Subject: A noodle cook for our shop windows

Hello,

We supply kitchen equipment to noodle shops. Owners want a machine that shaves noodles from a block of dough straight into the boiling pot, and that looks like a life-size cook at work, because the show brings guests in. We expect to sell 400 a year.

It should take 5 kg of dough at a time and make at least 160 strokes a minute, with full noodles at least 300 mm long and a thickness that the cook can set from 1 to 3 mm. Our stiffest dough pulls on a hand knife with 40 N. The pot's rim is 650 mm above the floor, and its wall must stay 150 mm clear of whatever stands on the floor. The noodles must always land in the same part of the pot.

On the floor we have 600 x 600 mm, and the extractor hood hangs at 1,750 mm. One person rolls the machine out to clean; two lift it over a doorstep, so 70 kg is the limit. It must not tip on a 10 degree slope, wherever its moving parts stand.

Supply is 220 V, 50 Hz, 400 W at most. It works two hours without a break, in flour and steam at up to 40 °C, and is wiped down wet. Whatever touches the dough has to come off for washing without tools. Gaps that close on a finger must follow ISO 13854. We want an emergency stop, and no restart by itself.

Works cost should stay under 6,000 yuan. The maker is a small sheet-metal shop with one milling machine. There is 30,000 yuan for tooling in all, so no injection or die-casting tools.

Regards,
Purchasing

# The design

**What has to move, and what may not**

Three motions make a noodle: a fast stroke along the dough, a small side step after each stroke, and a feed toward the board after each layer. The noodles must land in one place, so the blade's path stays put sideways and the dough steps past it.

The stroke comes first. A plain shoulder pendulum would need a board curved about the shoulder. My board has to drop toward the pot, and at its middle its slope points almost at the shoulder, so a blade swung from there would strike it square on. A slide along the arm would need a crank throw of about 190 mm for a 380 mm stroke, which no sleeve hides, and its guides would sit in flour. So the upper arm is fixed and the forearm rocks about the elbow.

The elbow's axis leans 40 degrees inboard. The blade's edge runs 251 mm from that axis. At 52 degrees of swing it has risen 251 x (1 - cos 52) x sin 40 = 62 mm, and the hollow of the board asks for 59. So one hinge follows a board of 370 mm radius within about 3 mm over most of the stroke. The price is a path that bows sideways, up to about 90 mm where the blade runs out at the front.

The feed could lower the board or lift the cook. Where the board crosses the box's front edge, its carrier is only 61 mm above the deck, and I need 95 mm of feed. So the torso lifts. Raised, the blade leaves 105 mm at the foot of the dough and 74 mm at its top end. An even slab of 5 kg, about 68 mm thick, goes under it, but the blade would meet the top end first and cut short noodles. So the cook lays it thinner there.

**Driving the knife**

The crank turns one way at one speed, so a 250 W capacitor induction motor with a 7.5:1 gearhead does it. A servo would cost more, and this crank needs no speed control. It lies across the chest and gives 1.7 x 7.5 x 0.81 = 10.3 N m at 187 rpm. The crank's throw is 47 mm and the rocker at the elbow 58 mm. At mid-stroke, 40 N at the blade asks 40 x 0.251 x 47/58 = 8.1 N m of the crank. The blade passes at about 4 m/s.

The rod is a 15.9 mm aluminium bar, tapped for two M10 rod ends, which also allow for the leaning elbow. At mid-stroke, cutting loads it with 40 x 251/58 = 173 N, and it would buckle near 14.7 kN; the thread sets its diameter. Screwing the ends in or out centres the stroke.

The elbow's 20 mm C45 shaft runs in two 6004 bearings in one steel housing, bored after welding so that both seats line up. A 6.35 mm steel plate with a 25.4 mm square tube carries the housing. It is bolted and dowelled to two faced pads on the torso frame. A sheet case and a guard shut in crank, rod and rocker.

The blade is 1.52 mm stainless 420, cut and bent soft, hardened, then ground to a 12 degree bevel on the outside. It is pitched 20 degrees, so the heel stays clear of the cut and the trough throws the noodle forward.

**Stepping the board in a sixteenth of a second**

The board may only move while the blade is above the dough, which I take as 70 degrees of crank: 70/1,120 = 0.0625 s for a 7 mm step. With a top speed of 150 mm/s that needs about 9.5 m/s², or 90 N for some 9.6 kg. Rotor, screw and seals bring it to 210 N. A 4 mm lead would have to turn at 2,250 rpm, too fast for a stepper with torque left. A 16 mm ball screw needs 560 rpm, where the 1.9 N m stepper still gives about 380 N.

The carriage rolls on two 15.9 mm hardened shafts in sealed ball bushes. Travel is 245 mm between the stops: the board's 175 plus 70 for most of the bow. All this lies under an open slot in the deck, so a drawer catches crumbs and water below the slot, and a square yoke carries the board's upright round it.

The board is 12 mm food-grade polypropylene, bent hot over a form, with screws from below that stop nearly 4 mm short of the dough's face. An injection tool is ruled out.

**Lifting the cook**

Four 15.9 mm posts under the torso slide in bronze bushes. The bushes sit in two 12.7 mm aluminium plates joined by two columns, because folded sheet would not keep eight bushes in line. The plates are cut by laser and only their seats go to the mill. A 1.2 N m stepper on a Tr16x4 screw lifts about 450 N, against some 255 N for 26 kg. The thread's lead angle is 5.2 degrees, so it holds by itself while friction stays above about 0.09. Whether greased bronze does so while the knife shakes it has to be tested; if not, the lift needs a brake.

**Box, stand and figure**

The box has floor and walls of 0.91 mm stainless 304. Inside lies a 6.35 mm steel base plate that carries the traverse, the pedestal and the electrical units. The stand is 35 mm angle and square tube, welded and powder coated; laser, saw and brake make nearly all of box and stand. Under the arm, the stand's lower frame reaches 80 mm further out. The head is rotationally cast PVC and the hand moulded foam, since both need only cheap moulds. Casters, handles, motors, screws, drivers and supply are bought.

Motor and stroke sensor have cables that rise inside the pedestal with a loop for the lift. No wire enters the forearm. The emergency stop cuts 24 V to the contactor's coil and both stepper drivers. A relay on the control board, which holds itself in, then keeps both off until the start button is pressed: the first press wakes the feeds, the next starts the knife.

**Putting it together and cleaning it**

Stand, then box and base plate, then the traverse as a bench-built unit, pedestal, electrics and lift cage. Torso frame, motor and arm follow, and the deck closes after wiring. The jacket opens along the underarm, so it goes round the bolted arm. For cleaning, a thumb screw frees the blade on its holder, a wing screw frees the board, and the crumb drawer pulls out to the right after one thumb screw.

**Check against the brief**

- 5 kg of dough: met, 68 mm thick if laid evenly, with 74 mm of room at its top end and 105 at its foot. A 10 mm layer stays on the board and counts toward the next 5 kg.
- 160 strokes a minute: met, 187. 40 N at the blade: met on torque, 8.1 of 10.3 N m; the reversing loads on rod, elbow and welds have to be worked out, then tested.
- 300 mm noodles: met for full noodles, about 315 mm on a full slab and 377 on the last layer. But the bow leaves only about (175 - 90)/7 = 12 full noodles among some 34 strokes of a layer; the others come out shorter. The sides of board and slab must follow that bow; their room beside the arm has to be worked out.
- 1 to 3 mm thick: the lift can step over that range, though how the cook sets it rests on the controller's software. An even thickness is missed. The lift is vertical and the board slopes, so a noodle's top end is about 0.6 of its foot. I ask the buyer: may a 3 mm noodle thin to 1.8, and a 1 mm one to 0.6?
- Pot: clearances met. Board and carrier clear the rim by 57 mm, and the board reaches 207 mm ahead of the casters, 57 more than the 150 that the pot's wall keeps. Where the noodles land is to be tested.
- Floor: met for what stands on it, about 470 x 580 mm of the 600 x 600 with the casters turned out. Above the floor, the board reaches out in front, and the arm a little on the right. Hood: met, 1,551 of 1,750 mm with the torso up.
- 70 kg: to be weighed. My sum of the groups is about 63.5 kg, which leaves 6.5 for the blade's guard.
- 10 degree slope: met to the right by estimate, not yet shown to the front or back. With the right-hand casters as close in as the left ones, I estimate 10 with the board in the middle, but 8.8 with torso up, board far right and casters turned in. So they stand 80 mm further out: at least tan 8.8° + 80/1,551 (the hat's height) = 0.206, or 11.6 degrees. The centre of mass has to be worked out against the front casters with 5 kg of dough on the board, and against the rear ones without it. It should be rolled with the torso down.
- 400 W: to be tested, and at risk. At full load the motor alone takes 1.8 A x 220 V = 396 VA, and the steppers up to 5.1 A x 24 V = 122 W. So the limit holds only if the mean cutting load stays well below the motor's rating. Cutting takes 40 x 0.377 x 187/60 = 47 W on average; the motor's draw at that load has to be worked out from its maker's curve, and steppers, fan and supply losses added. If that passes 400 W, the motor must change.
- Two hours at 40 °C in flour and steam, and wet wiping: to be tested. A 92 mm fan draws air past the motor, but flour and steam come with it, and the box has open slots at the back. Filters for both aren't in the model yet, and the cooling behind them has to be worked out.
- Washing without tools: met for blade, board and crumb drawer. The drawer catches dough too, so a thumb screw holds it, and not one that needs a hex key. But it also keeps fingers from the traverse. So a sensor behind it drops the relay when it comes out, and knife and feeds wait for a new start. Whether one plain sensor is enough there is for the risk assessment to say.
- ISO 13854: a finger needs 25 mm. That is met only as drawn at the elbow, where the forearm's hub passes 25.3 mm above its guard, and at the slot, which leaves 25.7 mm at each end. Folding and welding can use up so little, so the hub's spacer and the slot must grow longer. The other gaps are to be measured on the first machine. The blade's own sweep is open, as the show demands, and needs its own risk assessment. A clear guard must enclose it, with a switch that drops the contactor and both feeds; its openings, weight and effect on tipping have to be worked out, and the time that the blade runs on has to be measured.
- Emergency stop, no self-restart: met by the circuit, which is to be tested. Software alone would be too little to make the two feeds wait for a new start, or to keep the knife off once the motor's thermal cut-out has cooled. So the relay, which drops out when its current is cut, keeps the drivers off, and the cut-out is of the kind that the mains voltage holds open until the contactor drops.
- 6,000 yuan, and 30,000 for tooling: not costed; parts, labour and moulds have to be priced before release. The induction motor, laser-cut parts, bought drives and cheap moulds serve it.

**A bare knife**

The blade's guard with its switch, the board's new sides, the filters and the longer spacer and slot are not in the model that follows. They hold up its release, and so does the buyer's answer on thickness.

design.py (build123d, millimetres) builds the pieces and their assembly, and ends with product, the parts list, where each made piece names the folder of its shop programs. Part 1 of 4:

FILE: design.py
"""Noodle slicing chef robot. The figure faces -x; its right hand side is +y."""
import math
from bisect import bisect
from functools import cache
from itertools import accumulate

from build123d import *


# ---------------------------------------------------------------- Main sizes
# The shop's stock is in inches and gauges, so 35 sections are 34.925 and 16 rods 15.875
G22, G20, G18, G16, G11 = 0.76, 0.91, 1.21, 1.52, 3.04  # sheet gauges
PLATE, PLATE_6, PLATE_10, PLATE_13, PLATE_16 = 4.76, 6.35, 9.53, 12.7, 15.88
STEEL, STAINLESS, ALUMINIUM, BRONZE, SHAFTING = "mild steel S235", "stainless steel 304", "aluminium 6061-T6", "phosphor bronze", "hardened shaft steel"
CLEAR = {3: 3.4, 4: 4.5, 5: 5.5, 6: 6.6, 8: 9, 10: 10.5}  # clearance holes
SHEET_SCREW_PILOT, SHEET_SCREW_CLEAR, LEAD_IN = 2.7, 4, 0.5

STAND_X, STAND_Y, STAND_TOP, LOWER_FRAME_Z = 450, 440, 540, 75
STAND_OUT = 80  # under the arm the lower frame reaches so much further out, against tipping
ANGLE, ANGLE_WALL = 34.925, 3.175
BOX_X, BOX_Y, DECK_Z = 442, 432, 688
BOX_Z = STAND_TOP - ANGLE + ANGLE_WALL
BASE_Z = BOX_Z + G20 + PLATE_6  # top of the base plate

FIG_X, FIG_Y, HEM_Z, TORSO_TOP = 113, 80, 735, 1150  # the figure's middle line, its hem, the top of its cover
LIFT_DOWN, LIFT_UP = 24, 71

BOARD_CENTRE, BOARD_R, BOARD_T, BOARD_W, BOARD_Y = (-400, 1092), 370, 12, 175, -72  # centre of its curve in x and z
BOARD_FROM, BOARD_TO = -6, 66  # degrees from plumb under that centre
LAST_LAYER = 10  # dough that stays on the board

# The arm's frame: its origin is level with the blade at mid-stroke, x (called t) runs up the upper arm, z (called s) is square to the board.
ARM_SLOPE = (BOARD_FROM + BOARD_TO) / 2
ARM = Location((BOARD_CENTRE[0], 0, BOARD_CENTRE[1] + LIFT_DOWN), (0, -ARM_SLOPE, 0)) * Pos(0, 0, LAST_LAYER - BOARD_R)
SHOULDER_T, SHOULDER_S, BLADE_Y = 387, 61, -50
SHOULDER = (ARM * Pos(SHOULDER_T, 0, SHOULDER_S)).position
# The upper arm is fixed. The forearm rocks about an elbow axis that leans inboard, so that the blade follows the board's hollow.
ELBOW_Y, ELBOW_S, ELBOW_LEAN, FOREARM_TURN = 246, 38, 40, 3
SWING = (-61, 49)  # down past the board's front edge, and back up
ELBOW = ARM * Location((0, ELBOW_Y, ELBOW_S), (ELBOW_LEAN, 0, 0))
FOREARM = ELBOW * Rot(0, 0, FOREARM_TURN)  # z is the elbow's axis, y points away from the blade
ACROSS = FOREARM * Rot(-ELBOW_LEAN, 0, 0) * Pos(0, -ELBOW_Y, -ELBOW_S)  # the arm's frame, turned with the forearm

MOTOR_BOLT_SQUARE, MOTOR_OFFSET = 120 / math.sqrt(2), 20  # 104 mm parallel-shaft gearhead: four M8 on a 120 circle, and its shaft off their middle
NEMA_23_HOLES, NEMA_23_PILOT = 47.14, 38.1
PANEL_HOLE = 22.3  # IEC 60947-5-1 push buttons

X, Y, Z = Vector(1, 0, 0), Vector(0, 1, 0), Vector(0, 0, 1)
UP = (Align.CENTER, Align.CENTER, Align.MIN)
DOWN = (Align.CENTER, Align.CENTER, Align.MAX)


# ---------------------------------------------------------------- Drawing aids
def grid(dx, dy, x=0, y=0):
    """The four corners of a rectangle about x, y."""
    return [(x + i * dx / 2, y + j * dy / 2) for i in (-1, 1) for j in (-1, 1)]


def facing(point, way):
    """A place whose z points that way."""
    return Plane(point, z_dir=way).location


def holes(points, way, d, depth):
    """Round holes that start at the points and run that way."""
    with Locations(*(facing(p, way) for p in points)):
        Cylinder(d / 2, depth, align=UP, mode=Mode.SUBTRACT)


def seats(points, way, d, depth):
    """Such holes with a lead-in."""
    holes(points, way, d, depth)
    with Locations(*(facing(p, way) for p in points)):
        Cone(d / 2 + LEAD_IN, d / 2 - LEAD_IN, 2 * LEAD_IN, align=UP, mode=Mode.SUBTRACT)


def level(spots, z):
    return [(x, y, z) for x, y in spots]


def folded(corners, t, radius):
    """The section of a bent sheet: the corners of one of its faces, with the metal on the left; the inside radius of all bends, or of each."""
    points = [Vector(c) for c in corners]
    left = [Z.cross((b - a).normalized()) for a, b in zip(points, points[1:])]
    radii = radius if isinstance(radius, tuple) else (radius,) * (len(points) - 2)
    turns_left = [a.cross(b).Z > 0 for a, b in zip(left, left[1:])]
    shifts = [left[0], *((a + b) / (1 + a.dot(b)) for a, b in zip(left, left[1:])), left[-1]]
    other = [p + s * t for p, s in zip(points, shifts)]
    with BuildSketch() as section:
        with BuildLine():
            FilletPolyline(*points, radius=[r + t * turn for r, turn in zip(radii, turns_left)])
            FilletPolyline(*other, radius=[r + t * (not turn) for r, turn in zip(radii, turns_left)])
            Line(points[0], other[0])
            Line(points[-1], other[-1])
        make_face()
    return section.sketch


def turned(*profile):
    """The half section of a round piece, from its corners (radius, z)."""
    with BuildSketch(Plane.XZ) as section:
        Polygon(*profile, align=None)
    return section.sketch


def tube(w, h, wall):
    """The section of a rectangular tube."""
    with BuildSketch() as section:
        RectangleRounded(w, h, 2 * wall)
        RectangleRounded(w - 2 * wall, h - 2 * wall, wall, mode=Mode.SUBTRACT)
    return section.sketch


# ---------------------------------------------------------------- Standard parts
CAP_HEAD = {3: (5.5, 2.5), 4: (7, 3), 5: (8.5, 4), 6: (10, 5), 8: (13, 6), 10: (16, 8)}  # ISO 4762: head, key
BUTTON_HEAD = {3: (5.7, 1.65, 2), 4: (7.6, 2.2, 2.5), 5: (9.5, 2.75, 3), 6: (10.5, 3.3, 4), 8: (14, 4.4, 5)}  # ISO 7380: head, height, key
SPANNER = {3: 5.5, 4: 7, 5: 8, 6: 10, 8: 13, 10: 16, 16: 24}


@cache
def cap_screw(d, length):
    head, key = CAP_HEAD[d]
    with BuildPart() as p:
        revolve(turned((0, -length), (d / 2 - 0.4, -length), (d / 2, 0.4 - length), (d / 2, 0), (head / 2, 0), (head / 2, 0.9 * d), (0.45 * head, d), (0, d)))
        with BuildSketch(Plane.XY.offset(d)):
            RegularPolygon(key / 2, 6, major_radius=False)
        extrude(amount=-0.55 * d, mode=Mode.SUBTRACT)
    return p.part


@cache
def button_screw(d, length):
    head, high, key = BUTTON_HEAD[d]
    with BuildPart() as p:
        revolve(turned((0, -length), (d / 2 - 0.4, -length), (d / 2, 0.4 - length), (d / 2, 0), (head / 2, 0), (head / 2, 0.2 * high),
                       (0.4 * head, 0.65 * high), (0.26 * head, high), (0, high)))
        with BuildSketch(Plane.XY.offset(high)):
            RegularPolygon(key / 2, 6, major_radius=False)
        extrude(amount=-0.6 * high, mode=Mode.SUBTRACT)
    return p.part


@cache
def tapping_screw(d, length):
    head, high = 1.9 * d, 0.8 * d
    with BuildPart() as p:
        revolve(turned((0, -length), (0.1 * d, -length), (d / 2, 0.8 * d - length), (d / 2, 0), (head / 2, 0), (head / 2, 0.55 * high), (0.34 * head, high), (0, high)))
        with Locations((0, 0, high)):
            Box(d, 0.8, high, mode=Mode.SUBTRACT)
            Box(0.8, d, high, mode=Mode.SUBTRACT)
    return p.part


@cache
def hex_bolt(d, length):
    with BuildPart() as p:
        with BuildSketch():
            RegularPolygon(SPANNER[d] / 2, 6, major_radius=False)
        extrude(amount=0.66 * d)
        Cylinder(d / 2, length, align=DOWN)
    return p.part


@cache
def nut(d, high, across=None):
    with BuildPart() as p:
        with BuildSketch():
            RegularPolygon((across or SPANNER[d]) / 2, 6, major_radius=False)
            Circle(d / 2, mode=Mode.SUBTRACT)
        extrude(amount=high)
    return p.part


@cache
def lock_nut(d, high):
    with BuildPart() as p:
        add(nut(d, high))
        with Locations((0, 0, high)):
            Cone(0.47 * SPANNER[d], 0.4 * SPANNER[d], 0.3 * d, align=UP)
        holes([(0, 0, 0)], Z, d, 2 * high)
    return p.part


@cache
def sleeve(bore, outside, length):
    """A washer, a spacer or a ring of a bearing."""
    with BuildPart() as p:
        Cylinder(outside / 2, length, align=UP)
        Cylinder(bore / 2, length, align=UP, mode=Mode.SUBTRACT)
    return p.part


@cache
def set_screw(d, length):
    with BuildPart() as p:
        revolve(turned((0, -length), (d / 2 - 0.6, -length), (d / 2, 0.6 - length), (d / 2, 0), (0, 0)))
        with BuildSketch():
            RegularPolygon(d / 4, 6, major_radius=False)
        extrude(amount=-3, mode=Mode.SUBTRACT)
    return p.part


@cache
def rivet(grip):
    with BuildPart() as p:
        revolve(turned((0, 2.4), (2, 1.8), (3.5, 0), (2, 0), (2, -grip), (3.5, -grip), (2, -grip - 1.8), (0, -grip - 2.4)))
    return p.part


@cache
def dowel(d, length):
    with BuildPart() as p:
        Cylinder(d / 2, length, align=UP)
        chamfer(p.edges().filter_by(GeomType.CIRCLE), 0.1 * d)
    return p.part


@cache
def key(side, length):
    """DIN 6885 B, lying along z with its back toward +y."""
    with BuildPart() as p:
        Box(side, side, length, align=(Align.CENTER, Align.MIN, Align.MIN))
    return p.part


@cache
def pillar(d, length, stud):
    """A hexagon stand-off with a stud below and a tapped hole above."""
    with BuildPart() as p:
        with BuildSketch():
            RegularPolygon((d + 2.5) / 2, 6, major_radius=False)
        extrude(amount=length)
        Cylinder(d / 2, stud, align=DOWN)
        holes([(0, 0, length)], -Z, d, 2 * d + 1)
    return p.part


SENSOR, SENSOR_HOLES, SENSOR_SPOT = (18, 30, 10), [(-6, -14), (6, -14)], 6  # flat inductive sensor; its origin is under the sensing spot
SENSOR_SEAT = 7  # height of the floor on which its screws bear
SENSOR_LEAD = Vector(0, SENSOR_SPOT - SENSOR[1], SENSOR[2] / 2)


def make_sensor():
    with BuildPart() as p:
        with Locations((0, SENSOR_SPOT - SENSOR[1] / 2, 0)):
            Box(*SENSOR, align=UP)
        holes(level(SENSOR_HOLES, 0), Z, CLEAR[3], SENSOR[2])
        holes(level(SENSOR_HOLES, SENSOR_SEAT), Z, 5.8, SENSOR[2])
    return p.part


def sensor_holes(place, z=0):
    return [(place * Pos(x, y, z)).position for x, y in SENSOR_HOLES]


# ---------------------------------------------------------------- Stand
LEG, LEG_WALL, LEG_GAP, STUB, STUB_WALL, STUB_LENGTH = 34.925, 1.2, 3, 31.75, 1.6, 75
UPPER_FRAME_Z = STAND_TOP - ANGLE
LEG_Z = LOWER_FRAME_Z + ANGLE_WALL
LEG_LENGTH = UPPER_FRAME_Z - LEG_GAP - LEG_Z
LEG_BOLT_Z = 460
LEGS = grid(STAND_X - 2 * ANGLE_WALL - LEG, STAND_Y - 2 * ANGLE_WALL - LEG)
BOX_BOLTS = [(side * x, side * 193) for side in (-1, 1) for x in (30, -170)]
CASTER_IN, CASTER_PLATE, CASTER_PLATE_IN = (35, 15), (68, 62), 6.5  # they stand as far out as the frame covers them
CASTER_HOLES = grid(52, 35)  # those of a 50 mm plate caster
SPARE_HOLES, SPARE_D = [(side * 18, 28) for side in (-1, 1)], 7  # one lies in the corner that the frame leaves open
CASTER_WHEEL, CASTER_TRAIL, CASTER_FLANGE = 50, 18, 2.5
CASTER_TOP = LOWER_FRAME_Z - PLATE_6
CASTERS = grid(STAND_X - 2 * CASTER_IN[0], STAND_Y + STAND_OUT - 2 * CASTER_IN[1], y=STAND_OUT / 2)
CASTER_TURNS = (90, 270, 90, 270)
LEG_SLEEVE_D, LEG_SLEEVE_LENGTH = 12.7, 28.3  # it keeps the bolt from crushing the tubes


def frame_angle(length):
    """Mitred at both ends; its heel lies on the x axis."""
    with BuildPart() as p:
        with BuildSketch(Plane.YZ):
            Polygon((0, 0), (ANGLE, 0), (ANGLE, ANGLE_WALL), (ANGLE_WALL, ANGLE_WALL), (ANGLE_WALL, ANGLE), (0, ANGLE), align=None)
        extrude(amount=length / 2, both=True)
        for side in (-1, 1):
            split(bisect_by=Plane((side * length / 2, 0, 0), z_dir=(-side, -1, 0)))
    return p.part


def make_lower_cross_angle():
    return frame_angle(STAND_Y + STAND_OUT)


def make_upper_cross_angle():
    return frame_angle(STAND_Y)


def make_lower_side_angle():
    return frame_angle(STAND_X)


def make_upper_side_angle():
    with BuildPart() as p:
        add(frame_angle(STAND_X))
        holes([(x, STAND_Y / 2 + y, 0) for x, y in BOX_BOLTS if y < 0], Z, CLEAR[6], ANGLE_WALL)
    return p.part


def make_leg():
    with BuildPart() as p:
        extrude(tube(LEG, LEG, LEG_WALL), LEG_LENGTH)
        holes([(-LEG / 2, 0, LEG_BOLT_Z - LEG_Z)], X, CLEAR[8], LEG)
    return p.part


def make_leg_stub():
    with BuildPart() as p:
        extrude(tube(STUB, STUB, STUB_WALL), -STUB_LENGTH)
        holes([(-STUB / 2, 0, LEG_BOLT_Z - UPPER_FRAME_Z)], X, CLEAR[8], STUB)
    return p.part


def make_leg_sleeve():
    return sleeve(LEG_SLEEVE_D - 2 * STUB_WALL, LEG_SLEEVE_D, LEG_SLEEVE_LENGTH)


def make_caster_plate():
    with BuildPart() as p:
        with BuildSketch():
            with Locations((0, CASTER_PLATE_IN)):
                RectangleRounded(*CASTER_PLATE, 5)
        extrude(amount=PLATE_6)
        holes(level(CASTER_HOLES, 0), Z, 5, PLATE_6)
        holes(level(SPARE_HOLES, 0), Z, SPARE_D, PLATE_6)
    return p.part


def make_caster_top():
    with BuildPart() as p:
        with BuildSketch():
            RectangleRounded(65, 48, 5)
        extrude(amount=-CASTER_FLANGE)
        revolve(turned((0, -CASTER_FLANGE), (19, -CASTER_FLANGE), (17, -6.5), (6, -6.5), (6, -10.7), (12, -10.7), (12, -12.7), (0, -12.7)))
        holes(level(CASTER_HOLES, 0), -Z, 6, CASTER_FLANGE)
    return p.part


AXLE_DROP = CASTER_TOP - CASTER_WHEEL / 2


def make_caster_fork():
    # The toe brake is drawn as a fixed tail
    with BuildPart() as p:
        with BuildSketch(Plane.XZ):
            Polygon((-20, -6.6), (20, -6.6), (42, -14), (42, -17), (28, -17), (CASTER_TRAIL + 8, -AXLE_DROP - 6), (CASTER_TRAIL - 7, -AXLE_DROP - 6), (-20, -15), align=None)
        extrude(amount=15, both=True)
        with Locations((3, 0, -10.6)):
            Box(51, 25, 50, align=DOWN, mode=Mode.SUBTRACT)
        holes([(0, 0, 0)], -Z, 12.1, 11)
        with Locations(facing((CASTER_TRAIL, 0, -AXLE_DROP), Y)):
            Cylinder(3, 34)
    return p.part


def make_caster_wheel():
    r = CASTER_WHEEL / 2
    with BuildPart() as p:
        half = [(3.05, 12.3), (7, 12.3), (7, 6), (r - 8, 6), (r - 7, 10), (r - 3, 10), (r, 7)]
        revolve(turned(*half, *((x, -z) for x, z in half[::-1])))
    return p.part


# ---------------------------------------------------------------- Box
BOX_H = DECK_Z - G18 - BOX_Z
TRAY_X, TRAY_Y, BOX_RIM, BOX_LAP, SHEET_R = BOX_X - 2 * G20, BOX_Y - 2 * G20, 14, 14, 1
DECK_SCREWS = [(BOX_X / 2 - 9, y) for y in (-190, -100, 100, 190)] + [(9 - BOX_X / 2, 0)]
RIM_SCREWS = [(-20, side * 207) for side in (-1, 1)]  # by these the deck takes the handles' thrust
END_RIM = 17
HANDLE_Z, HANDLE_OUT, HANDLE_PLATE, HANDLE_W, HANDLE_DROP = 661, 7, 1.5, 82, 56
HANDLE_RIVETS = ((-40, 13), (0, 13), (40, 13), (-18, -13), (18, -13))
HANDLES = [Location((0, side * TRAY_Y / 2, HANDLE_Z), 90 + 90 * side) for side in (-1, 1)]
STOP_AT = Vector(128, -TRAY_Y / 2, 606)
BUTTONS = grid(52, 52, 112, -131)  # start, stop, down, up
FUSE_AT, FUSE_D = Vector(BOX_X / 2, -120, 600), 12
GLAND_AT, GLAND_HOLE, GLAND_NUT_ROOM = (165, -112), 16.3, 36  # M16
BASE_X, BASE_Y = 404, 400
PEDESTAL_X, PEDESTAL_Y, PEDESTAL_R, PEDESTAL_GAP = 146, 232, 1.6, 2
UPRIGHT_ANGLE, CARRIER_T = 40, PLATE
UPRIGHT_TOP = Vector(BOARD_CENTRE[0], BOARD_Y, BOARD_CENTRE[1]) + Vector(0, 0, -(BOARD_R + BOARD_T + CARRIER_T)).rotate(Axis.Y, -UPRIGHT_ANGLE)
TRAVERSE_X = UPRIGHT_TOP.X
SLOT_W, SLOT_FROM, SLOT_TO = 52, -186, 154  # at each end it leaves a finger 25 of room beside the upright's foot
CRUMB_W, CRUMB_FROM, CRUMB_Z, CRUMB_TOP = 72, -201, BASE_Z + 93, DECK_Z - 11  # the drawer under the slot
HATCH_W, CRUMB_LAP, CRUMB_PULL = CRUMB_W + 8, 8, 15  # it draws out through the right wall
TRAVERSE_Z, HOOD_W, HOOD_H, HOOD_OUT, HOOD_EAR = BASE_Z + 60, 82, 61, 84, 13  # under it the traverse's motor stands out of the wall, in a hood
HOOD_AT, HOOD_SCREWS = Pos(TRAVERSE_X, TRAY_Y / 2, TRAVERSE_Z), grid(97, 40)
CRUMB_SCREW_AT, WELD_NUT = Vector(TRAVERSE_X + 52, TRAY_Y / 2, 640), (7, 7, 3.5)  # DIN 928 M4
CRUMB_SENSOR = Plane((TRAVERSE_X, G20 - TRAY_Y / 2, 636), x_dir=-Z, z_dir=Y).location  # on the left wall, 2.4 from the drawer's end, which it sees
DRAINS, DRAIN_D = [(TRAVERSE_X, -40), (FIG_X, FIG_Y)], 8  # one on each side of the splash wall
# The deck's notch has an upstand, a filler shuts its open side, and both squeeze a sponge strip on the pedestal by a third
NOTCH_X = (FIG_X - PEDESTAL_X / 2 - PEDESTAL_GAP, FIG_X + PEDESTAL_X / 2 + PEDESTAL_R + G16 + PEDESTAL_GAP)
NOTCH_Y, NOTCH_R, UPSTAND_T, UPSTAND_H, SEAL = FIG_Y - PEDESTAL_Y / 2 - PEDESTAL_GAP, 3, 1.2, 7.938, (3, 6)
FILLER_LAP, FILLER_SCREWS = 16, [(x, TRAY_Y / 2, DECK_Z - 9) for x in (FIG_X - 50, FIG_X + 50)]
DOUBLER_W, DOUBLER_FROM, DOUBLER_TO = 100, BOX_Z + 4, DECK_Z - 5
SPLASH_X, SPLASH_FROM, SPLASH_TO, SPLASH_H, SPLASH_FOOT = -84, -198, 190, 168, 18
SPLASH_SCREWS = [(SPLASH_X + 10, y) for y in (-175, 0, 170)]
BASE_WINDOWS = ((FIG_X - 8, FIG_Y, 112, 170), (160, 105, 56, 120), (-12, 108, 76, 136), (-28, -52, 62, 84), (TRAVERSE_X + 7, -16, 100, 304), (-122, 175, 60, 26),
                (99, -85, 44, 70), (41, -85, 34, 70), (-38, -158, 48, 50), (30, -160, 40, 48), (112, -163, 38, 50))  # x, y, length, width


def make_box_tray():
    half, rim_x = TRAY_Y / 2, BOX_X / 2 - END_RIM - 0.5
    with BuildPart() as p:
        section = folded([(BOX_RIM - half, BOX_H), (-half, BOX_H), (-half, 0), (half, 0), (half, BOX_H), (half - BOX_RIM, BOX_H)], G20, SHEET_R)
        extrude(Plane.YZ * section, TRAY_X / 2 - SHEET_R, both=True)
        with Locations(*((side * (rim_x + 10), 0, BOX_H) for side in (-1, 1))):  # room for the rims of the ends
            Box(20, TRAY_Y, 3 * G20 + SHEET_R, align=DOWN, mode=Mode.SUBTRACT)
        with Locations((TRAVERSE_X + HATCH_W / 2, half, BOX_H)):  # hatch for crumb tray and motor, and no rim from there forward
            Box(HATCH_W, 2 * BOX_RIM + 2, BOX_Z + BOX_H - TRAVERSE_Z + HOOD_H / 2, align=(Align.MAX, Align.CENTER, Align.MAX), mode=Mode.SUBTRACT)
            Box(BOX_X, 2 * BOX_RIM + 2, 3 * G20 + SHEET_R, align=(Align.MAX, Align.CENTER, Align.MAX), mode=Mode.SUBTRACT)
        holes([CRUMB_SCREW_AT - Z * BOX_Z], -Y, CLEAR[4], G20)
        holes([h - Z * BOX_Z for h in sensor_holes(CRUMB_SENSOR)], -Y, CLEAR[3], G20)
        holes([(TRAVERSE_X + x, half, TRAVERSE_Z + z - BOX_Z) for x, z in HOOD_SCREWS], -Y, SHEET_SCREW_PILOT, G20)
        holes([(x, y, z - BOX_Z) for x, y, z in FILLER_SCREWS], -Y, SHEET_SCREW_PILOT, G20)
        holes(level(DRAINS, 0), Z, DRAIN_D, G20)
        holes([(x, -half, HANDLE_Z - BOX_Z + z) for x, z in HANDLE_RIVETS], Y, 4.1, TRAY_Y)
        holes([STOP_AT - Z * BOX_Z], Y, PANEL_HOLE, G20)
        holes(level(RIM_SCREWS, BOX_H), -Z, SHEET_SCREW_PILOT, G20)
        holes(level([GLAND_AT], 0), Z, GLAND_HOLE, G20)
        for d in (5, 6):  # the screws' tips pass here
            holes(level(BASE_TAPS[d], 0), Z, CLEAR[d], G20)
    return p.part


def box_end():
    """Its outer face lies at x = 0, and its laps are spot welded on the outside of the tray's walls."""
    half = BOX_Y / 2
    with BuildPart() as p:
        extrude(folded([(BOX_LAP, half), (0, half), (0, -half), (BOX_LAP, -half)], G20, SHEET_R), BOX_H - G20 - SHEET_R, dir=Z)
        extrude(Plane.XZ * folded([(END_RIM, BOX_H), (0, BOX_H), (0, 0)], G20, SHEET_R), half - G20 - SHEET_R, both=True)
    return p.part


def make_box_front():
    with BuildPart() as p:
        add(box_end())
        holes([(BOX_X / 2 + x, y, BOX_H) for x, y in DECK_SCREWS if x < 0], -Z, SHEET_SCREW_PILOT, G20)
    return p.part


def make_box_back():
    with BuildPart() as p:
        add(box_end())
        holes([(BOX_X / 2 - x, y, BOX_H) for x, y in DECK_SCREWS if x > 0], -Z, SHEET_SCREW_PILOT, G20)
        holes([(0, -FUSE_AT.Y, FUSE_AT.Z - BOX_Z)], X, FUSE_D + 0.3, G20)
        with BuildSketch(Plane.YZ):
            with Locations((-FIG_Y, 95)):
                with GridLocations(14, 0, 12, 1):
                    SlotOverall(60, 4, rotation=90)
        extrude(amount=G20, mode=Mode.SUBTRACT)
    return p.part


def make_deck():
    """The notch for the pedestal is open to the right. With board and upright out, the deck tips up and draws off to the left, at any height of the torso."""
    with BuildPart() as p:
        with BuildSketch():
            RectangleRounded(BOX_X, BOX_Y, 2)
            with Locations((TRAVERSE_X, (SLOT_FROM + SLOT_TO) / 2)):
                RectangleRounded(SLOT_W, SLOT_TO - SLOT_FROM, 2, mode=Mode.SUBTRACT)
            with Locations((NOTCH_X[0], NOTCH_Y)):
                RectangleRounded(NOTCH_X[1] - NOTCH_X[0], BOX_Y, NOTCH_R, align=Align.MIN, mode=Mode.SUBTRACT)
        extrude(amount=G18)
        holes(level(BUTTONS, 0), Z, PANEL_HOLE, G18)
        holes(level(DECK_SCREWS + RIM_SCREWS, 0), Z, SHEET_SCREW_CLEAR, G18)
    return p.part


def make_deck_upstand():
    """It is welded tight all round the notch, so that water on the deck runs off at the deck's edge."""
    front, back = NOTCH_X
    with BuildPart() as p:
        extrude(folded([(back, BOX_Y / 2), (back, NOTCH_Y), (front, NOTCH_Y), (front, BOX_Y / 2)], UPSTAND_T, NOTCH_R), UPSTAND_H, dir=Z)
    return p.part


def make_notch_filler():
    """It bridges from the pedestal's seal over the rim, and laps down the outside of the wall."""
    inner, outer, top = FIG_Y + PEDESTAL_Y / 2 + PEDESTAL_GAP + G18, TRAY_Y / 2, DECK_Z + UPSTAND_H - G18
    with BuildPart() as p:
        section = folded([(inner, DECK_Z - G18), (inner, top), (outer, top), (outer, DECK_Z - FILLER_LAP)], G18, G18)
        extrude(Plane.YZ.offset(NOTCH_X[0] + 0.2) * section, NOTCH_X[1] - NOTCH_X[0] - 0.4, dir=X)
        with Locations((NOTCH_X[0], outer, DECK_Z - FILLER_LAP)):  # room for the handle's plate
            Box(28, 4 * G18, 18, mode=Mode.SUBTRACT)
        holes(FILLER_SCREWS, Y, SHEET_SCREW_CLEAR, G18)
    return p.part


def make_pedestal_seal():
    """Drawn as thick as it is when free."""
    with BuildPart() as p:
        with BuildSketch():
            with Locations((sum(NOTCH_X) / 2, FIG_Y)):
                long = NOTCH_X[1] - NOTCH_X[0] - 2 * PEDESTAL_GAP
                RectangleRounded(long + 2 * SEAL[0], PEDESTAL_Y + 2 * SEAL[0], SEAL[0] + 1)
                RectangleRounded(long, PEDESTAL_Y, 1, mode=Mode.SUBTRACT)
        extrude(amount=SEAL[1])
    return p.part


def make_motor_hood():
    """Its ears lie on the wall, at y = 0."""
    half, ear = HOOD_W / 2, HOOD_W / 2 + HOOD_EAR
    with BuildPart() as p:
        extrude(folded([(-ear, 0), (-half, 0), (-half, HOOD_OUT), (half, HOOD_OUT), (half, 0), (ear, 0)], G22, SHEET_R), HOOD_H / 2, both=True)
        holes([(x, 0, z) for x, z in HOOD_SCREWS], Y, SHEET_SCREW_CLEAR, G22)
    return p.part


def make_hood_plate():
    with BuildPart() as p:
        with BuildSketch():
            RectangleRounded(HOOD_W + 2 * G22, HOOD_OUT + G22, SHEET_R + G22, align=(Align.CENTER, Align.MIN))
        extrude(amount=G22)
    return p.part


def make_base_plate():
    with BuildPart() as p:
        with BuildSketch():
            RectangleRounded(BASE_X, BASE_Y, 8)
            for x, y, w, h in BASE_WINDOWS:
                with Locations((x, y)):
                    RectangleRounded(w, h, 10, mode=Mode.SUBTRACT)
        extrude(amount=PLATE_6)
        holes(level([GLAND_AT], 0), Z, GLAND_NUT_ROOM, PLATE_6)
        for d, spots in BASE_TAPS.items():
            holes(level(spots, 0), Z, d, PLATE_6)
    return p.part


def make_splash_wall():
    """It parts the traverse's room from the electrics."""
    with BuildPart() as p:
        extrude(Plane.XZ.offset(-SPLASH_FROM) * folded([(0, SPLASH_H), (0, 0), (SPLASH_FOOT, 0)], G22, SHEET_R), SPLASH_TO - SPLASH_FROM, dir=Y)
        holes([(x - SPLASH_X, y, 0) for x, y in SPLASH_SCREWS], Z, CLEAR[4], G22)
    return p.part


def crumb_section():
    half, high = CRUMB_W / 2, CRUMB_TOP - CRUMB_Z
    return folded([(-half, high), (-half, 0), (half, 0), (half, high)], G22, SHEET_R)


def make_crumb_tray():
    """It lies under the whole slot, catches flour, scraps and water, and keeps fingers from the traverse."""
    with BuildPart() as p:
        extrude(Plane.XZ.offset(-CRUMB_FROM) * crumb_section(), TRAY_Y / 2 - CRUMB_FROM, dir=Y)
    return p.part


def make_crumb_tray_end():
    with BuildPart() as p:
        with BuildSketch():
            RectangleRounded(CRUMB_W, CRUMB_TOP - CRUMB_Z, SHEET_R + G22, align=(Align.CENTER, Align.MIN))
        extrude(amount=G22)
    return p.part


def make_crumb_tray_front():
    """It covers the hatch, and its front edge is folded out as a pull. Its origin lies on the wall, under the middle of the tray."""
    ear, edge = CRUMB_SCREW_AT - Vector(TRAVERSE_X, TRAY_Y / 2, CRUMB_Z), -HATCH_W / 2 - CRUMB_LAP
    with BuildPart() as p:
        section = folded([(edge, CRUMB_PULL), (edge, 0), (ear.X + CRUMB_LAP, 0)], G18, G18)
        extrude(Plane.XY.offset(-1) * section, DECK_Z - G18 + 0.5 - CRUMB_Z, dir=Z)
        holes([ear], Y, CLEAR[4], G18)
    return p.part


def make_weld_nut():
    with BuildPart() as p:
        Box(*WELD_NUT, align=UP)
        holes([(0, 0, 0)], Z, 4, WELD_NUT[2])
    return p.part


def make_crumb_tray_screw():
    """Knurled thumb screw, M4x8."""
    with BuildPart() as p:
        revolve(turned((0, -8), (1.6, -8), (2, -7.6), (2, 0), (4, 0), (4, 6), (8, 6), (8, 9.5), (0, 9.5)))
    return p.part


def make_handle_doubler():
    """It leads a handle's moment down the inside of the thin wall. Its y = 0 is the handle's pivot."""
    with BuildPart() as p:
        with BuildSketch():
            with Locations((0, (DOUBLER_FROM + DOUBLER_TO) / 2 - HANDLE_Z)):
                RectangleRounded(DOUBLER_W, DOUBLER_TO - DOUBLER_FROM, 5)
        extrude(amount=PLATE)
        holes(level(HANDLE_RIVETS, 0), Z, 4.1, PLATE)
    return p.part


def make_handle_plate():
    """Chest handle, 100 mm. The wall lies at y = 0 and the pivot at z = 0."""
    with BuildPart() as p:
        with BuildSketch(Plane.XZ):
            RectangleRounded(100, 38, 5)
        extrude(amount=HANDLE_PLATE)
        with Locations(facing((0, -HANDLE_OUT, 0), X)):
            Cylinder(HANDLE_OUT - 1, HANDLE_W - 16)
        with Locations(*((side * HANDLE_W / 2, 0, 3) for side in (-1, 1))):  # stops for the lifted bail
            Box(10, 19, 2, align=(Align.CENTER, Align.MAX, Align.MIN))
        holes([(-50, -HANDLE_OUT, 0)], X, 6.2, 100)
        holes([(x, 0, z) for x, z in HANDLE_RIVETS], -Y, 4.1, HANDLE_PLATE)
    return p.part


def make_handle_bail():
    with BuildPart() as p:
        with BuildLine(Plane.XZ) as loop:
            FilletPolyline(*((x * HANDLE_W / 2, -z * HANDLE_DROP) for x, z in ((-1, 0), (1, 0), (1, 1), (-1, 1))), radius=7, close=True)
        with BuildSketch(Plane(loop.wire() @ 0, z_dir=loop.wire() % 0)):
            Circle(3)
        sweep(path=loop.wire())
    return p.part


def make_button_body():
    """The panel's face lies at z = 0."""
    with BuildPart() as p:
        revolve(turned((0, -42), (9, -42), (9, -30), (11, -30), (11, 1.5), (14.5, 1.5), (14.5, 10), (13.5, 12), (11.5, 12), (11.5, 5), (0, 5)))
    return p.part


def make_button_cap():
    with BuildPart() as p:
        revolve(turned((0, 5), (11.4, 5), (11.4, 12), (10, 13), (0, 13)))
    return p.part


def make_legend_plate():
    with BuildPart() as p:
        with BuildSketch():
            with Locations((-8, 0)):
                RectangleRounded(47, 31, 5)
            Circle(PANEL_HOLE / 2, mode=Mode.SUBTRACT)
        extrude(amount=1.5)
    return p.part


def make_stop_body():
    with BuildPart() as p:
        revolve(turned((0, -42), (9, -42), (9, -30), (11, -30), (11, 0), (14.5, 0), (14.5, 13), (12, 16), (9, 16), (9, 8), (0, 8)))
    return p.part


def make_stop_mushroom():
    with BuildPart() as p:
        revolve(turned((0, 8), (8.9, 8), (8.9, 22), (18, 24), (19.5, 27), (19.5, 32), (16, 35.5), (8, 37.5), (0, 38)))
    return p.part


# ---------------------------------------------------------------- Pieces that lift and traverse share
ROD_D, ROD_LENGTH, ROD_TAP = 15.875, 290, 18
BUSH_SEAT, BUSH_PRESS, BUSH_BORE, BUSH_LENGTH, BUSH_FLANGE, BUSH_RIM = 20, 0.06, 16, 25, 26, 3  # pressing closes the bore by 0.04
SCREW_D, SCREW_NECK, JOURNAL, MOTOR_END = 16, 13, 10, 8
SCREW_THREAD, SCREW_THREAD_PITCH, SCREW_NUT = 6, 0.75, (18, 13.5, 4)  # lock nut KM0, M10 x 0.75: outside, face, width
NUT_D, NUT_LENGTH, NUT_FLANGE, NUT_RIM = 26, 32, 48, 10
NUT_HOLES = grid(26, 26)
SHAFT_WASHER = (8.4, 23, 4)  # DIN 6340
BEARING_6000 = (JOURNAL, 15.1, 26, 8)  # bore, inner ring, outside, width
BEARING_PRESS = 0.02  # the middle of N7 in a housing; half of it is k5 on a shaft
LANTERN_SEAT = BEARING_6000[2] - BEARING_PRESS
LANTERN, LANTERN_LENGTH, LANTERN_LIP, LANTERN_KEY_HOLE = 57.15, 50, 21, 9
LANTERN_ROOM = LANTERN_LENGTH - BEARING_6000[3] - 2
STEPPER, STEPPER_LENGTH, LONG_STEPPER, STEPPER_FLANGE, STEPPER_SHAFT = 57, 56, 76, 5, 21
STEPPER_HOLES = grid(NEMA_23_HOLES, NEMA_23_HOLES)
COUPLING_AT, COUPLING_LENGTH = 5, 30  # from the motor's face
COUPLING_SCREWS = [(3, 8.5, z) for z in (4.5, COUPLING_LENGTH - 4.5)]
STEPPER_SOCKET, SOCKET_Z = (10, 16, 9), 8  # from its side, and from its end


def shafting(length):
    r = ROD_D / 2
    with BuildPart() as p:
        revolve(turned((0, 0), (r - LEAD_IN, 0), (r, LEAD_IN), (r, length - LEAD_IN), (r - LEAD_IN, length), (0, length)))
        holes([(0, 0, 0)], Z, 8, ROD_TAP)
    return p.part


def make_guide_rod():
    with BuildPart() as p:
        add(shafting(ROD_LENGTH))
        holes([(0, 0, ROD_LENGTH)], -Z, 8, ROD_TAP)
    return p.part


def make_bush():
    """Its flange bears at z = 0."""
    r, bore, end = (BUSH_SEAT + BUSH_PRESS) / 2, BUSH_BORE / 2, BUSH_RIM - BUSH_LENGTH
    with BuildPart() as p:
        revolve(turned((bore, end), (r - LEAD_IN, end), (r, end + 1), (r, 0), (BUSH_FLANGE / 2, 0), (BUSH_FLANGE / 2, BUSH_RIM),
                       (bore + LEAD_IN, BUSH_RIM), (bore, BUSH_RIM - LEAD_IN)))
    return p.part


def make_lantern():
    """Holds a stepper at z = 0, and at its other end the bearing of the screw."""
    with BuildPart() as p:
        Box(LANTERN, LANTERN, LANTERN_LENGTH, align=UP)
        seats([(0, 0, 0)], Z, NEMA_23_PILOT, LANTERN_ROOM)
        holes([(0, 0, 0)], Z, LANTERN_LIP, LANTERN_LENGTH)
        seats([(0, 0, LANTERN_LENGTH)], -Z, LANTERN_SEAT, BEARING_6000[3])
        holes(level(STEPPER_HOLES, 0), Z, CLEAR[5], LANTERN_LENGTH)
        holes([(LANTERN / 2, y, COUPLING_AT + z) for _, y, z in COUPLING_SCREWS], -X, LANTERN_KEY_HOLE, LANTERN / 2)
    return p.part


def stepper_case(length):
    with BuildPart() as p:
        with BuildSketch():
            RectangleRounded(STEPPER, STEPPER, 4)
        extrude(amount=-length)
        with Locations(*level(grid(STEPPER, STEPPER), -STEPPER_FLANGE)):
            Box(21, 21, length, align=DOWN, mode=Mode.SUBTRACT)
        Cylinder(NEMA_23_PILOT / 2 - 0.02, 1.6, align=UP)
        with Locations((STEPPER / 2, 0, SOCKET_Z - length)):
            Box(*STEPPER_SOCKET, align=(Align.MIN, Align.CENTER, Align.CENTER))
        holes(level(STEPPER_HOLES, 0), -Z, 5.2, STEPPER_FLANGE)
        holes([(0, 0, 2)], -Z, 8.05, 42)
    return p.part


def make_stepper_case():
    return stepper_case(STEPPER_LENGTH)


def make_long_stepper_case():
    return stepper_case(LONG_STEPPER)


def stepper_shaft():
    with BuildPart() as p:
        with Locations((0, 0, STEPPER_SHAFT)):
            Cylinder(MOTOR_END / 2, STEPPER_SHAFT + 39.95, align=DOWN)
    return p.part


def make_coupling():
    """Clamping beam coupling, 25 x 30. It carries torque only."""
    with BuildPart() as p:
        Cylinder(12.5, COUPLING_LENGTH, align=UP)
        holes([(0, 0, 0)], Z, MOTOR_END, COUPLING_LENGTH)
        with Locations((0, 0, 0), (0, 0, COUPLING_LENGTH - 9)):
            Box(1, 14, 12, align=(Align.CENTER, Align.MIN, Align.MIN), mode=Mode.SUBTRACT)
        holes(COUPLING_SCREWS, X, 5.8, 12)
        holes(COUPLING_SCREWS, -X, 3, 14)
    return p.part


def lead_screw(length, wall, far_journal):
    """z = 0 is the shoulder against which a lock nut draws the lantern's bearing. The threads are not drawn"""
    end, step = STEPPER_SHAFT + 1 - LANTERN_LENGTH, -BEARING_6000[3] - SCREW_THREAD
    far = [(SCREW_NECK / 2, length - wall), (SCREW_NECK / 2, length), (JOURNAL / 2, length), (JOURNAL / 2, length + far_journal), (0, length + far_journal)]
    with BuildPart() as p:
        revolve(turned((0, end), (MOTOR_END / 2, end), (MOTOR_END / 2, step), (JOURNAL / 2, step), (JOURNAL / 2, 0),
                       (SCREW_NECK / 2, 0), (SCREW_NECK / 2, wall), (SCREW_D / 2, wall),
                       *([(SCREW_D / 2, length - wall), *far] if far_journal else [(SCREW_D / 2, length - 1), (SCREW_D / 2 - 1, length), (0, length)])))
    return p.part


def make_screw_lock_nut():
    """Its small face bears at z = 0."""
    outside, face, wide = SCREW_NUT
    with BuildPart() as p:
        revolve(turned((JOURNAL / 2, 0), (face / 2, 0), (outside / 2, 1.3), (outside / 2, wide), (JOURNAL / 2, wide)))
        with PolarLocations(outside / 2, 4):
            Box(4, 3, wide, align=UP, mode=Mode.SUBTRACT)
    return p.part


def make_lead_nut():
    """Its flange lies between z = 0 and its rim's thickness; its body points down."""
    with BuildPart() as p:
        Cylinder(NUT_FLANGE / 2, NUT_RIM, align=UP)
        Cylinder(NUT_D / 2, NUT_LENGTH - NUT_RIM, align=DOWN)
        holes([(0, 0, NUT_RIM)], -Z, SCREW_D + 0.1, NUT_LENGTH)
        holes(level(NUT_HOLES, 0), Z, CLEAR[5], NUT_RIM)
    return p.part


# ---------------------------------------------------------------- Traverse
TRAVERSE_FROM, TRAVERSE_TO, TRAVERSE_W, TRAVERSE_H, ROD_PITCH, PLATE_R = -197, 165, 108, 99, 80, 6
TRAVERSE_MID = (TRAVERSE_FROM + TRAVERSE_TO) / 2
TRAVERSE = Pos(TRAVERSE_X, TRAVERSE_MID, BASE_Z)
TRAVERSE_SCREWS, TRAVERSE_WINDOW = grid(40, 330), (84, 204)
ROD_HOLE, TRAVERSE_ROD = 16, TRAVERSE_TO - TRAVERSE_FROM + 5  # each rod is screwed to the drive's end wall, and floats in the other
BALL_LEAD, BALL_NUT_D, BALL_NUT_LENGTH, BALL_NUT_FLANGE, BALL_NUT_FLATS, BALL_NUT_CIRCLE = 16, 32, 38, 53, 34, 42  # SFE1616
BALL_NUT_HOLES = grid(BALL_NUT_CIRCLE * math.cos(math.radians(30)), BALL_NUT_CIRCLE * math.sin(math.radians(30)))
NUT_SEAT, NUT_SEAT_DEPTH = BALL_NUT_D + 0.5, BALL_NUT_LENGTH - NUT_RIM + 1
CARRIAGE, CARRIAGE_TAP, CARRIAGE_SET = (114.3, 100, 38.1), 14, 5  # its middle lies so far to the right of the upright
CARRIAGE_Y, CARRIAGE_END = BOARD_Y + CARRIAGE_SET, CARRIAGE[1] / 2 + G16  # over its keepers
CARRIAGE_AT = Pos(TRAVERSE_X, CARRIAGE_Y, TRAVERSE_Z)
BALL_BUSH, BALL_BUSH_SEAT, KEEPER_HOLE = (15.9, 28.575, 38.1), 28.6, 22  # LMB10UU: bore, outside, length
BUSH_SPACER = (KEEPER_HOLE, 28.2, CARRIAGE[1] - 2 * BALL_BUSH[2] - 0.4)  # the bushes keep so much end play, and the keepers never pinch them
TRAVERSE_LEFT = CARRIAGE_Y - CARRIAGE_END - NUT_RIM - BUTTON_HEAD[4][1] - TRAVERSE_FROM
TRAVERSE_RIGHT = TRAVERSE_TO - CARRIAGE_Y - CARRIAGE_END - BUTTON_HEAD[4][1]
SWITCH_EARLY = 3  # each sensor's spot lies so far before the stop
FLAG_X, FLAG_OUT = 18, 19  # the bolt that the sensors see, and how far it is screwed out
TRAVERSE_SENSORS = [Location((FLAG_X, CARRIAGE_Y - TRAVERSE_MID + travel, PLATE), 90) for travel in (SWITCH_EARLY - TRAVERSE_LEFT, TRAVERSE_RIGHT - SWITCH_EARLY)]
TRAVERSE_DRIVE = Plane((TRAVERSE_X, TRAVERSE_TO + PLATE + LANTERN_LENGTH, TRAVERSE_Z), x_dir=X, z_dir=-Y).location
CUP_AT = Plane((TRAVERSE_X, TRAVERSE_FROM - PLATE, TRAVERSE_Z), x_dir=X, z_dir=-Y).location
CUP_D, CUP_FLANGE, CUP_RIM, CUP_LENGTH, CUP_HOLES = 33, 56, 4, 10.5, grid(31, 31)
CUP_FLOOR, CUP_FLOAT, CUP_BORE = 2, 0.5, 17  # the far bearing floats
CUP_SPIGOT, CUP_SPIGOT_LENGTH = LANTERN_LIP - 0.05, 4
YOKE, YOKE_LENGTH, YOKE_SCREWS, FOOT_SCREWS = 88.9, 44, grid(40, 24), grid(18, 18)
UPRIGHT, UPRIGHT_WALL, UPRIGHT_END, CLAMP_Z, CLAMP_BOSS = 38.1, 1.2, 748, 725, (32, 26)
BOARD_STUB, BOARD_STUB_WALL = 34.925, 3
YOKE_Z = TRAVERSE_Z + CARRIAGE[2] / 2
FOOT_Z = YOKE_Z + YOKE
UPRIGHT_Z = FOOT_Z + G11
CARRIER_FROM, CARRIER_TO, CARRIER_W = 6, 58, 100
BOARD_AT = Pos(BOARD_CENTRE[0], BOARD_Y, BOARD_CENTRE[1])
BOARD_SCREWS = [Rot(0, -angle, 0) * Pos(0, y, -BOARD_R - BOARD_T) for angle in (10, 30, 54) for y in (-38, 38)]
BOARD_PILOT, BOARD_PILOT_DEPTH = 3.2, 9


def make_traverse_frame():
    half, z = (TRAVERSE_TO - TRAVERSE_FROM) / 2 + PLATE, TRAVERSE_Z - BASE_Z
    with BuildPart() as p:
        extrude(Plane.YZ * folded([(-half, TRAVERSE_H), (-half, 0), (half, 0), (half, TRAVERSE_H)], PLATE, PLATE_R), TRAVERSE_W / 2, both=True)
        with BuildSketch():
            RectangleRounded(*TRAVERSE_WINDOW, 10)
        extrude(amount=PLATE, mode=Mode.SUBTRACT)
        with Locations((0, 0, CRUMB_Z - BASE_Z)):  # the crumb tray slides in these notches
            Box(CRUMB_W + 1.5, 2 * half, TRAVERSE_H, align=UP, mode=Mode.SUBTRACT)
        holes([(0, half, z)], -Y, LANTERN_LIP + 1, PLATE)
        holes([(side * ROD_PITCH / 2, half, z) for side in (-1, 1)], -Y, CLEAR[8], PLATE)
        holes([(x, half, z + dz) for x, dz in STEPPER_HOLES], -Y, 5, PLATE)
        seats([(0, -half, z)], Y, LANTERN_LIP, PLATE)
        seats([(side * ROD_PITCH / 2, -half, z) for side in (-1, 1)], Y, ROD_HOLE, PLATE)
        holes([(x, -half, z + dz) for x, dz in CUP_HOLES], Y, 4, PLATE)
        holes(level(TRAVERSE_SCREWS, 0), Z, CLEAR[6], PLATE)
        holes([h for place in TRAVERSE_SENSORS for h in sensor_holes(place)], -Z, 3, PLATE)
    return p.part


def make_traverse_rod():
    return shafting(TRAVERSE_ROD)


def make_bearing_cup():
    """Its flange bears at z = 0, and its spigot centres it in the frame."""
    seat, spigot, end = BEARING_6000[2] / 2, CUP_SPIGOT / 2, -CUP_SPIGOT_LENGTH
    with BuildPart() as p:
        revolve(turned((CUP_BORE / 2, end), (spigot - LEAD_IN, end), (spigot, end + LEAD_IN), (spigot, 0), (CUP_FLANGE / 2, 0), (CUP_FLANGE / 2, CUP_RIM),
                       (CUP_D / 2, CUP_RIM), (CUP_D / 2, CUP_LENGTH), (seat + LEAD_IN, CUP_LENGTH), (seat, CUP_LENGTH - LEAD_IN), (seat, CUP_FLOOR), (CUP_BORE / 2, CUP_FLOOR)))
        holes(level(CUP_HOLES, 0), Z, CLEAR[4], CUP_RIM)
    return p.part


def make_ball_nut():
    """Its flange lies between z = 0 and its rim's thickness; its body points down."""
    with BuildPart() as p:
        with BuildSketch():
            Circle(BALL_NUT_FLANGE / 2)
            Rectangle(BALL_NUT_FLANGE + 1, BALL_NUT_FLATS, mode=Mode.INTERSECT)
        extrude(amount=NUT_RIM)
        Cylinder(BALL_NUT_D / 2, BALL_NUT_LENGTH - NUT_RIM, align=DOWN)
        holes([(0, 0, NUT_RIM)], -Z, SCREW_D + 0.1, BALL_NUT_LENGTH)
        holes(level(BALL_NUT_HOLES, 0), Z, CLEAR[4], NUT_RIM)
    return p.part


def make_carriage():
    """Two ball bushes and a spacer lie in each of its long bores, between the keepers."""
    _, long, high = CARRIAGE
    with BuildPart() as p:
        Box(*CARRIAGE)
        for end in (-1, 1):
            seats([(side * ROD_PITCH / 2, end * long / 2, 0) for side in (-1, 1)], -Y * end, BALL_BUSH_SEAT, long)
            holes([(x, end * long / 2, z) for x, z in BALL_NUT_HOLES], -Y * end, 4, CARRIAGE_TAP)
        holes([(0, -long / 2, 0)], Y, SCREW_D + 2, long)
        holes([(0, -long / 2, 0)], Y, NUT_SEAT, NUT_SEAT_DEPTH)
        holes([(x, y - CARRIAGE_SET, high / 2) for x, y in YOKE_SCREWS], -Z, 6, CARRIAGE_TAP)
        holes([(FLAG_X, 0, -high / 2)], Z, 8, CARRIAGE_TAP)
    return p.part

def make_ball_bush():
    # Its balls, cage and seals are not drawn
    return sleeve(*BALL_BUSH)


def make_bush_spacer():
    return sleeve(*BUSH_SPACER)


def make_bush_keeper():
    with BuildPart() as p:
        with BuildSketch():
            RectangleRounded(CARRIAGE[0], CARRIAGE[2], 4)
            Circle(NUT_SEAT / 2, mode=Mode.SUBTRACT)
        extrude(amount=G16)
        holes([(side * ROD_PITCH / 2, 0, 0) for side in (-1, 1)], Z, KEEPER_HOLE, G16)
        holes(level(BALL_NUT_HOLES, 0), Z, CLEAR[4], G16)
    return p.part


def make_yoke():
    """It carries the upright round the crumb tray."""
    with BuildPart() as p:
        extrude(Plane.XZ * Pos(0, YOKE / 2) * tube(YOKE, YOKE, PLATE), YOKE_LENGTH / 2, both=True)
        holes(level(YOKE_SCREWS, 0), Z, CLEAR[6], YOKE)  # the upper ones are for the driver
        holes(level(FOOT_SCREWS, YOKE), -Z, 5, PLATE)
        holes([(0, 0, YOKE)], -Z, CLEAR[6], PLATE)  # the upright drains into the tray
    return p.part


def make_upright_foot():
    """Its screws lie inside the upright, and are reached from above."""
    with BuildPart() as p:
        with BuildSketch():
            RectangleRounded(YOKE_LENGTH, YOKE_LENGTH, 4)
        extrude(amount=G11)
        holes(level(FOOT_SCREWS, 0), Z, CLEAR[5], G11)
        holes([(0, 0, 0)], Z, CLEAR[6], G11)
    return p.part


def make_upright():
    with BuildPart() as p:
        extrude(tube(UPRIGHT, UPRIGHT, UPRIGHT_WALL), UPRIGHT_END - UPRIGHT_Z)
        holes([(0, -UPRIGHT / 2, CLAMP_Z - UPRIGHT_Z)], Y, CLEAR[8], UPRIGHT_WALL)
    return p.part


def make_clamp_boss():
    """It leads the wing screw's force into the upright's corners."""
    with BuildPart() as p:
        with BuildSketch():
            RectangleRounded(*CLAMP_BOSS, 3)
        extrude(amount=PLATE_10)
        holes([(0, 0, 0)], Z, 8, PLATE_10)
    return p.part


def make_wing_screw():
    with BuildPart() as p:
        Cylinder(4, 16, align=DOWN)
        Cone(7.5, 6, 9, align=UP)
        with BuildSketch(Plane.XZ):
            with Locations((-11, 12), (11, 12)):
                Circle(7)
            Polygon((-6, 2), (6, 2), (12, 9), (-12, 9), align=None)
        extrude(amount=1.5, both=True)
    return p.part


def make_board_stub():
    """It stands on the upright's foot. It lifts out with the board at the left end of the traverse, with the forearm pushed aside and the wing screw slack."""
    long = UPRIGHT_TOP.Z - UPRIGHT_Z
    with BuildPart() as p:
        extrude(tube(BOARD_STUB, BOARD_STUB, BOARD_STUB_WALL), long + BOARD_STUB)
        split(bisect_by=Plane(Location((0, 0, long), (0, -UPRIGHT_ANGLE, 0))), keep=Keep.BOTTOM)
    return p.part


def curved_sheet(radius, t, width, first, last):
    """Part of a drum about the y axis, between two angles from plumb."""
    with BuildPart() as p:
        with BuildSketch(Plane.YZ.rotated((0, -first, 0))):
            with Locations((0, -radius - t / 2)):
                Rectangle(width, t)
        revolve(axis=Axis((0, 0, 0), -Y), revolution_arc=last - first)
    return p.part


def make_carrier():
    with BuildPart() as p:
        add(curved_sheet(BOARD_R + BOARD_T, CARRIER_T, CARRIER_W, CARRIER_FROM, CARRIER_TO))
        with Locations(*BOARD_SCREWS):
            Cylinder(CLEAR[5] / 2, 4 * CARRIER_T, mode=Mode.SUBTRACT)
    return p.part


def make_dough_board():
    with BuildPart() as p:
        add(curved_sheet(BOARD_R, BOARD_T, BOARD_W, BOARD_FROM, BOARD_TO))
        with Locations(*BOARD_SCREWS):
            Cylinder(BOARD_PILOT / 2, 2 * BOARD_PILOT_DEPTH, mode=Mode.SUBTRACT)
    return p.part


# ---------------------------------------------------------------- Lift but for the pedestal's foot
FIGURE = Pos(FIG_X, FIG_Y, 0)
POSTS = grid(90, 170)
TORSO_FLOOR_Z, STOP_DISC_D = 910, 36
POST_Z = TORSO_FLOOR_Z - ROD_LENGTH
UPPER_GUIDE_Z = TORSO_FLOOR_Z - NUT_RIM - 5 - LIFT_DOWN  # its top, where the heads of the nut's screws land
LOWER_GUIDE_Z = POST_Z + LIFT_UP + BUSH_LENGTH - BUSH_RIM  # its top; the stop discs meet its bushes
LIFT_DRIVE = FIGURE * Pos(0, 0, LOWER_GUIDE_Z - PLATE_13 - LANTERN_LENGTH)
LIFT_SCREW_LENGTH = 276
GUIDE_X, GUIDE_Y = PEDESTAL_X - G16, PEDESTAL_Y - 2 * G16  # the pedestal's open legs spring to this width
# Two columns join the guide plates into a cage, so that the bushes stay in line whatever the pedestal's folds do.
COLUMNS, COLUMN_D, COLUMN_SEAT, COLUMN_PLAY, COLUMN_SPIGOT = [(0, -99), (0, 99)], 19.05, 14, 0.03, 11.5
COLUMN_LENGTH = UPPER_GUIDE_Z - PLATE_13 - LOWER_GUIDE_Z
GUIDE_SCREW_X, GUIDE_TAP = (-58, 58), 14
GUIDE_SCREW_Z = [z - PLATE_13 / 2 for z in (LOWER_GUIDE_Z, UPPER_GUIDE_Z)]
PEDESTAL_FOOT, PEDESTAL_LAP = 26, 27
PEDESTAL_SCREWS = grid(112, PEDESTAL_Y - 34)
CABLE_X = 48
MOTOR_WAY, LEAD_WAY, TORSO_EARTH = (CABLE_X, 14), (CABLE_X, 40), (60, -24)  # in the torso's floor
LIFT_SENSORS = [Plane((x, G16 - PEDESTAL_Y / 2, z), x_dir=-X, z_dir=Y).location
                for x, z in ((POSTS[0][0], POST_Z + LIFT_UP - SWITCH_EARLY), (POSTS[2][0], POST_Z - G11 - LIFT_DOWN + SWITCH_EARLY))]
SWITCH_SET = 6  # the lower sensor slides so far each way in two slots, which sets the last layer


def make_stop_disc():
    return sleeve(CLEAR[8], STOP_DISC_D, G11)


def make_pedestal():
    x, y, foot = PEDESTAL_X / 2, PEDESTAL_Y / 2, BASE_Z + G16 + PEDESTAL_R
    with BuildPart() as p:
        extrude(Plane.XY.offset(foot) * folded([(x, y), (-x, y), (-x, -y), (x, -y)], G16, PEDESTAL_R), UPPER_GUIDE_Z - foot, dir=Z)
        at = Plane.YZ.offset(G16 + PEDESTAL_R - x)
        for corners in ([(-y, foot + 10), (-y, BASE_Z), (PEDESTAL_FOOT - y, BASE_Z)], [(y - PEDESTAL_FOOT, BASE_Z), (y, BASE_Z), (y, foot + 10)]):
            extrude(at * folded(corners, G16, PEDESTAL_R), PEDESTAL_X - G16 - PEDESTAL_R, dir=X)
        holes(level(PEDESTAL_SCREWS, BASE_Z), Z, CLEAR[6], G16)
        holes([(dx, -y, z) for dx in GUIDE_SCREW_X for z in GUIDE_SCREW_Z], Y, CLEAR[5], PEDESTAL_Y)
        holes(sensor_holes(LIFT_SENSORS[0]), -Y, CLEAR[3], G16)
        with BuildSketch(Plane(LIFT_SENSORS[1])):
            with Locations(*SENSOR_HOLES):
                SlotCenterToCenter(2 * SWITCH_SET, CLEAR[3], rotation=90)
        extrude(amount=-G16, mode=Mode.SUBTRACT)
        for place in LIFT_SENSORS:
            holes(sensor_holes(place, GUIDE_Y), Y, 9, G16)  # for the driver
    return p.part


def make_pedestal_back():
    """Its laps end above the deck's upstand, and its back runs on down behind the seal."""
    x, y, laps = PEDESTAL_X / 2 + G16 + PEDESTAL_R, PEDESTAL_Y / 2 + G16, DECK_Z + UPSTAND_H + PEDESTAL_GAP
    with BuildPart() as p:
        section = folded([(x - PEDESTAL_LAP, -y), (x, -y), (x, y), (x - PEDESTAL_LAP, y)], G16, PEDESTAL_R)
        extrude(Plane.XY.offset(laps) * section, UPPER_GUIDE_Z - laps, dir=Z)
        with Locations((x, 0, laps)):
            Box(G16, 2 * (y - G16 - PEDESTAL_R), 2 * UPSTAND_H, align=(Align.MAX, Align.CENTER, Align.MAX))
        holes([(GUIDE_SCREW_X[1], -y, z) for z in GUIDE_SCREW_Z], Y, CLEAR[5], 2 * y)
    return p.part


def guide_plate(centre_hole):
    with BuildPart() as p:
        with BuildSketch():
            with Locations((G16 / 2 + 0.25, 0)):
                RectangleRounded(GUIDE_X - 0.5, GUIDE_Y, 4)
            with Locations((0, -61), (0, 61)):
                RectangleRounded(50, 48, 10, mode=Mode.SUBTRACT)
            with Locations((-CABLE_X, 0), (CABLE_X, 0)):
                RectangleRounded(22, 100, 10, mode=Mode.SUBTRACT)
            Circle(centre_hole / 2, mode=Mode.SUBTRACT)
        extrude(amount=-PLATE_13)
        seats(level(POSTS, 0), -Z, BUSH_SEAT, PLATE_13)
        seats(level(COLUMNS, 0), -Z, COLUMN_SEAT, PLATE_13)
        for side in (-1, 1):
            holes([(x, side * GUIDE_Y / 2, -PLATE_13 / 2) for x in GUIDE_SCREW_X], -Y * side, 5, GUIDE_TAP)
    return p.part


def make_guide_column():
    r, spigot, top = COLUMN_D / 2, (COLUMN_SEAT - COLUMN_PLAY) / 2, COLUMN_LENGTH + COLUMN_SPIGOT
    with BuildPart() as p:
        revolve(turned((0, -COLUMN_SPIGOT), (spigot - LEAD_IN, -COLUMN_SPIGOT), (spigot, LEAD_IN - COLUMN_SPIGOT), (spigot, 0), (r, 0),
                       (r, COLUMN_LENGTH), (spigot, COLUMN_LENGTH), (spigot, top - LEAD_IN), (spigot - LEAD_IN, top), (0, top)))
        holes([(0, 0, -COLUMN_SPIGOT)], Z, 8, ROD_TAP)
        holes([(0, 0, top)], -Z, 8, ROD_TAP)
    return p.part


def make_upper_guide_plate():
    return guide_plate(NUT_D + 2)


def make_lower_guide_plate():
    with BuildPart() as p:
        add(guide_plate(LANTERN_LIP))
        holes(level(STEPPER_HOLES, 0), -Z, 5, PLATE_13)
    return p.part
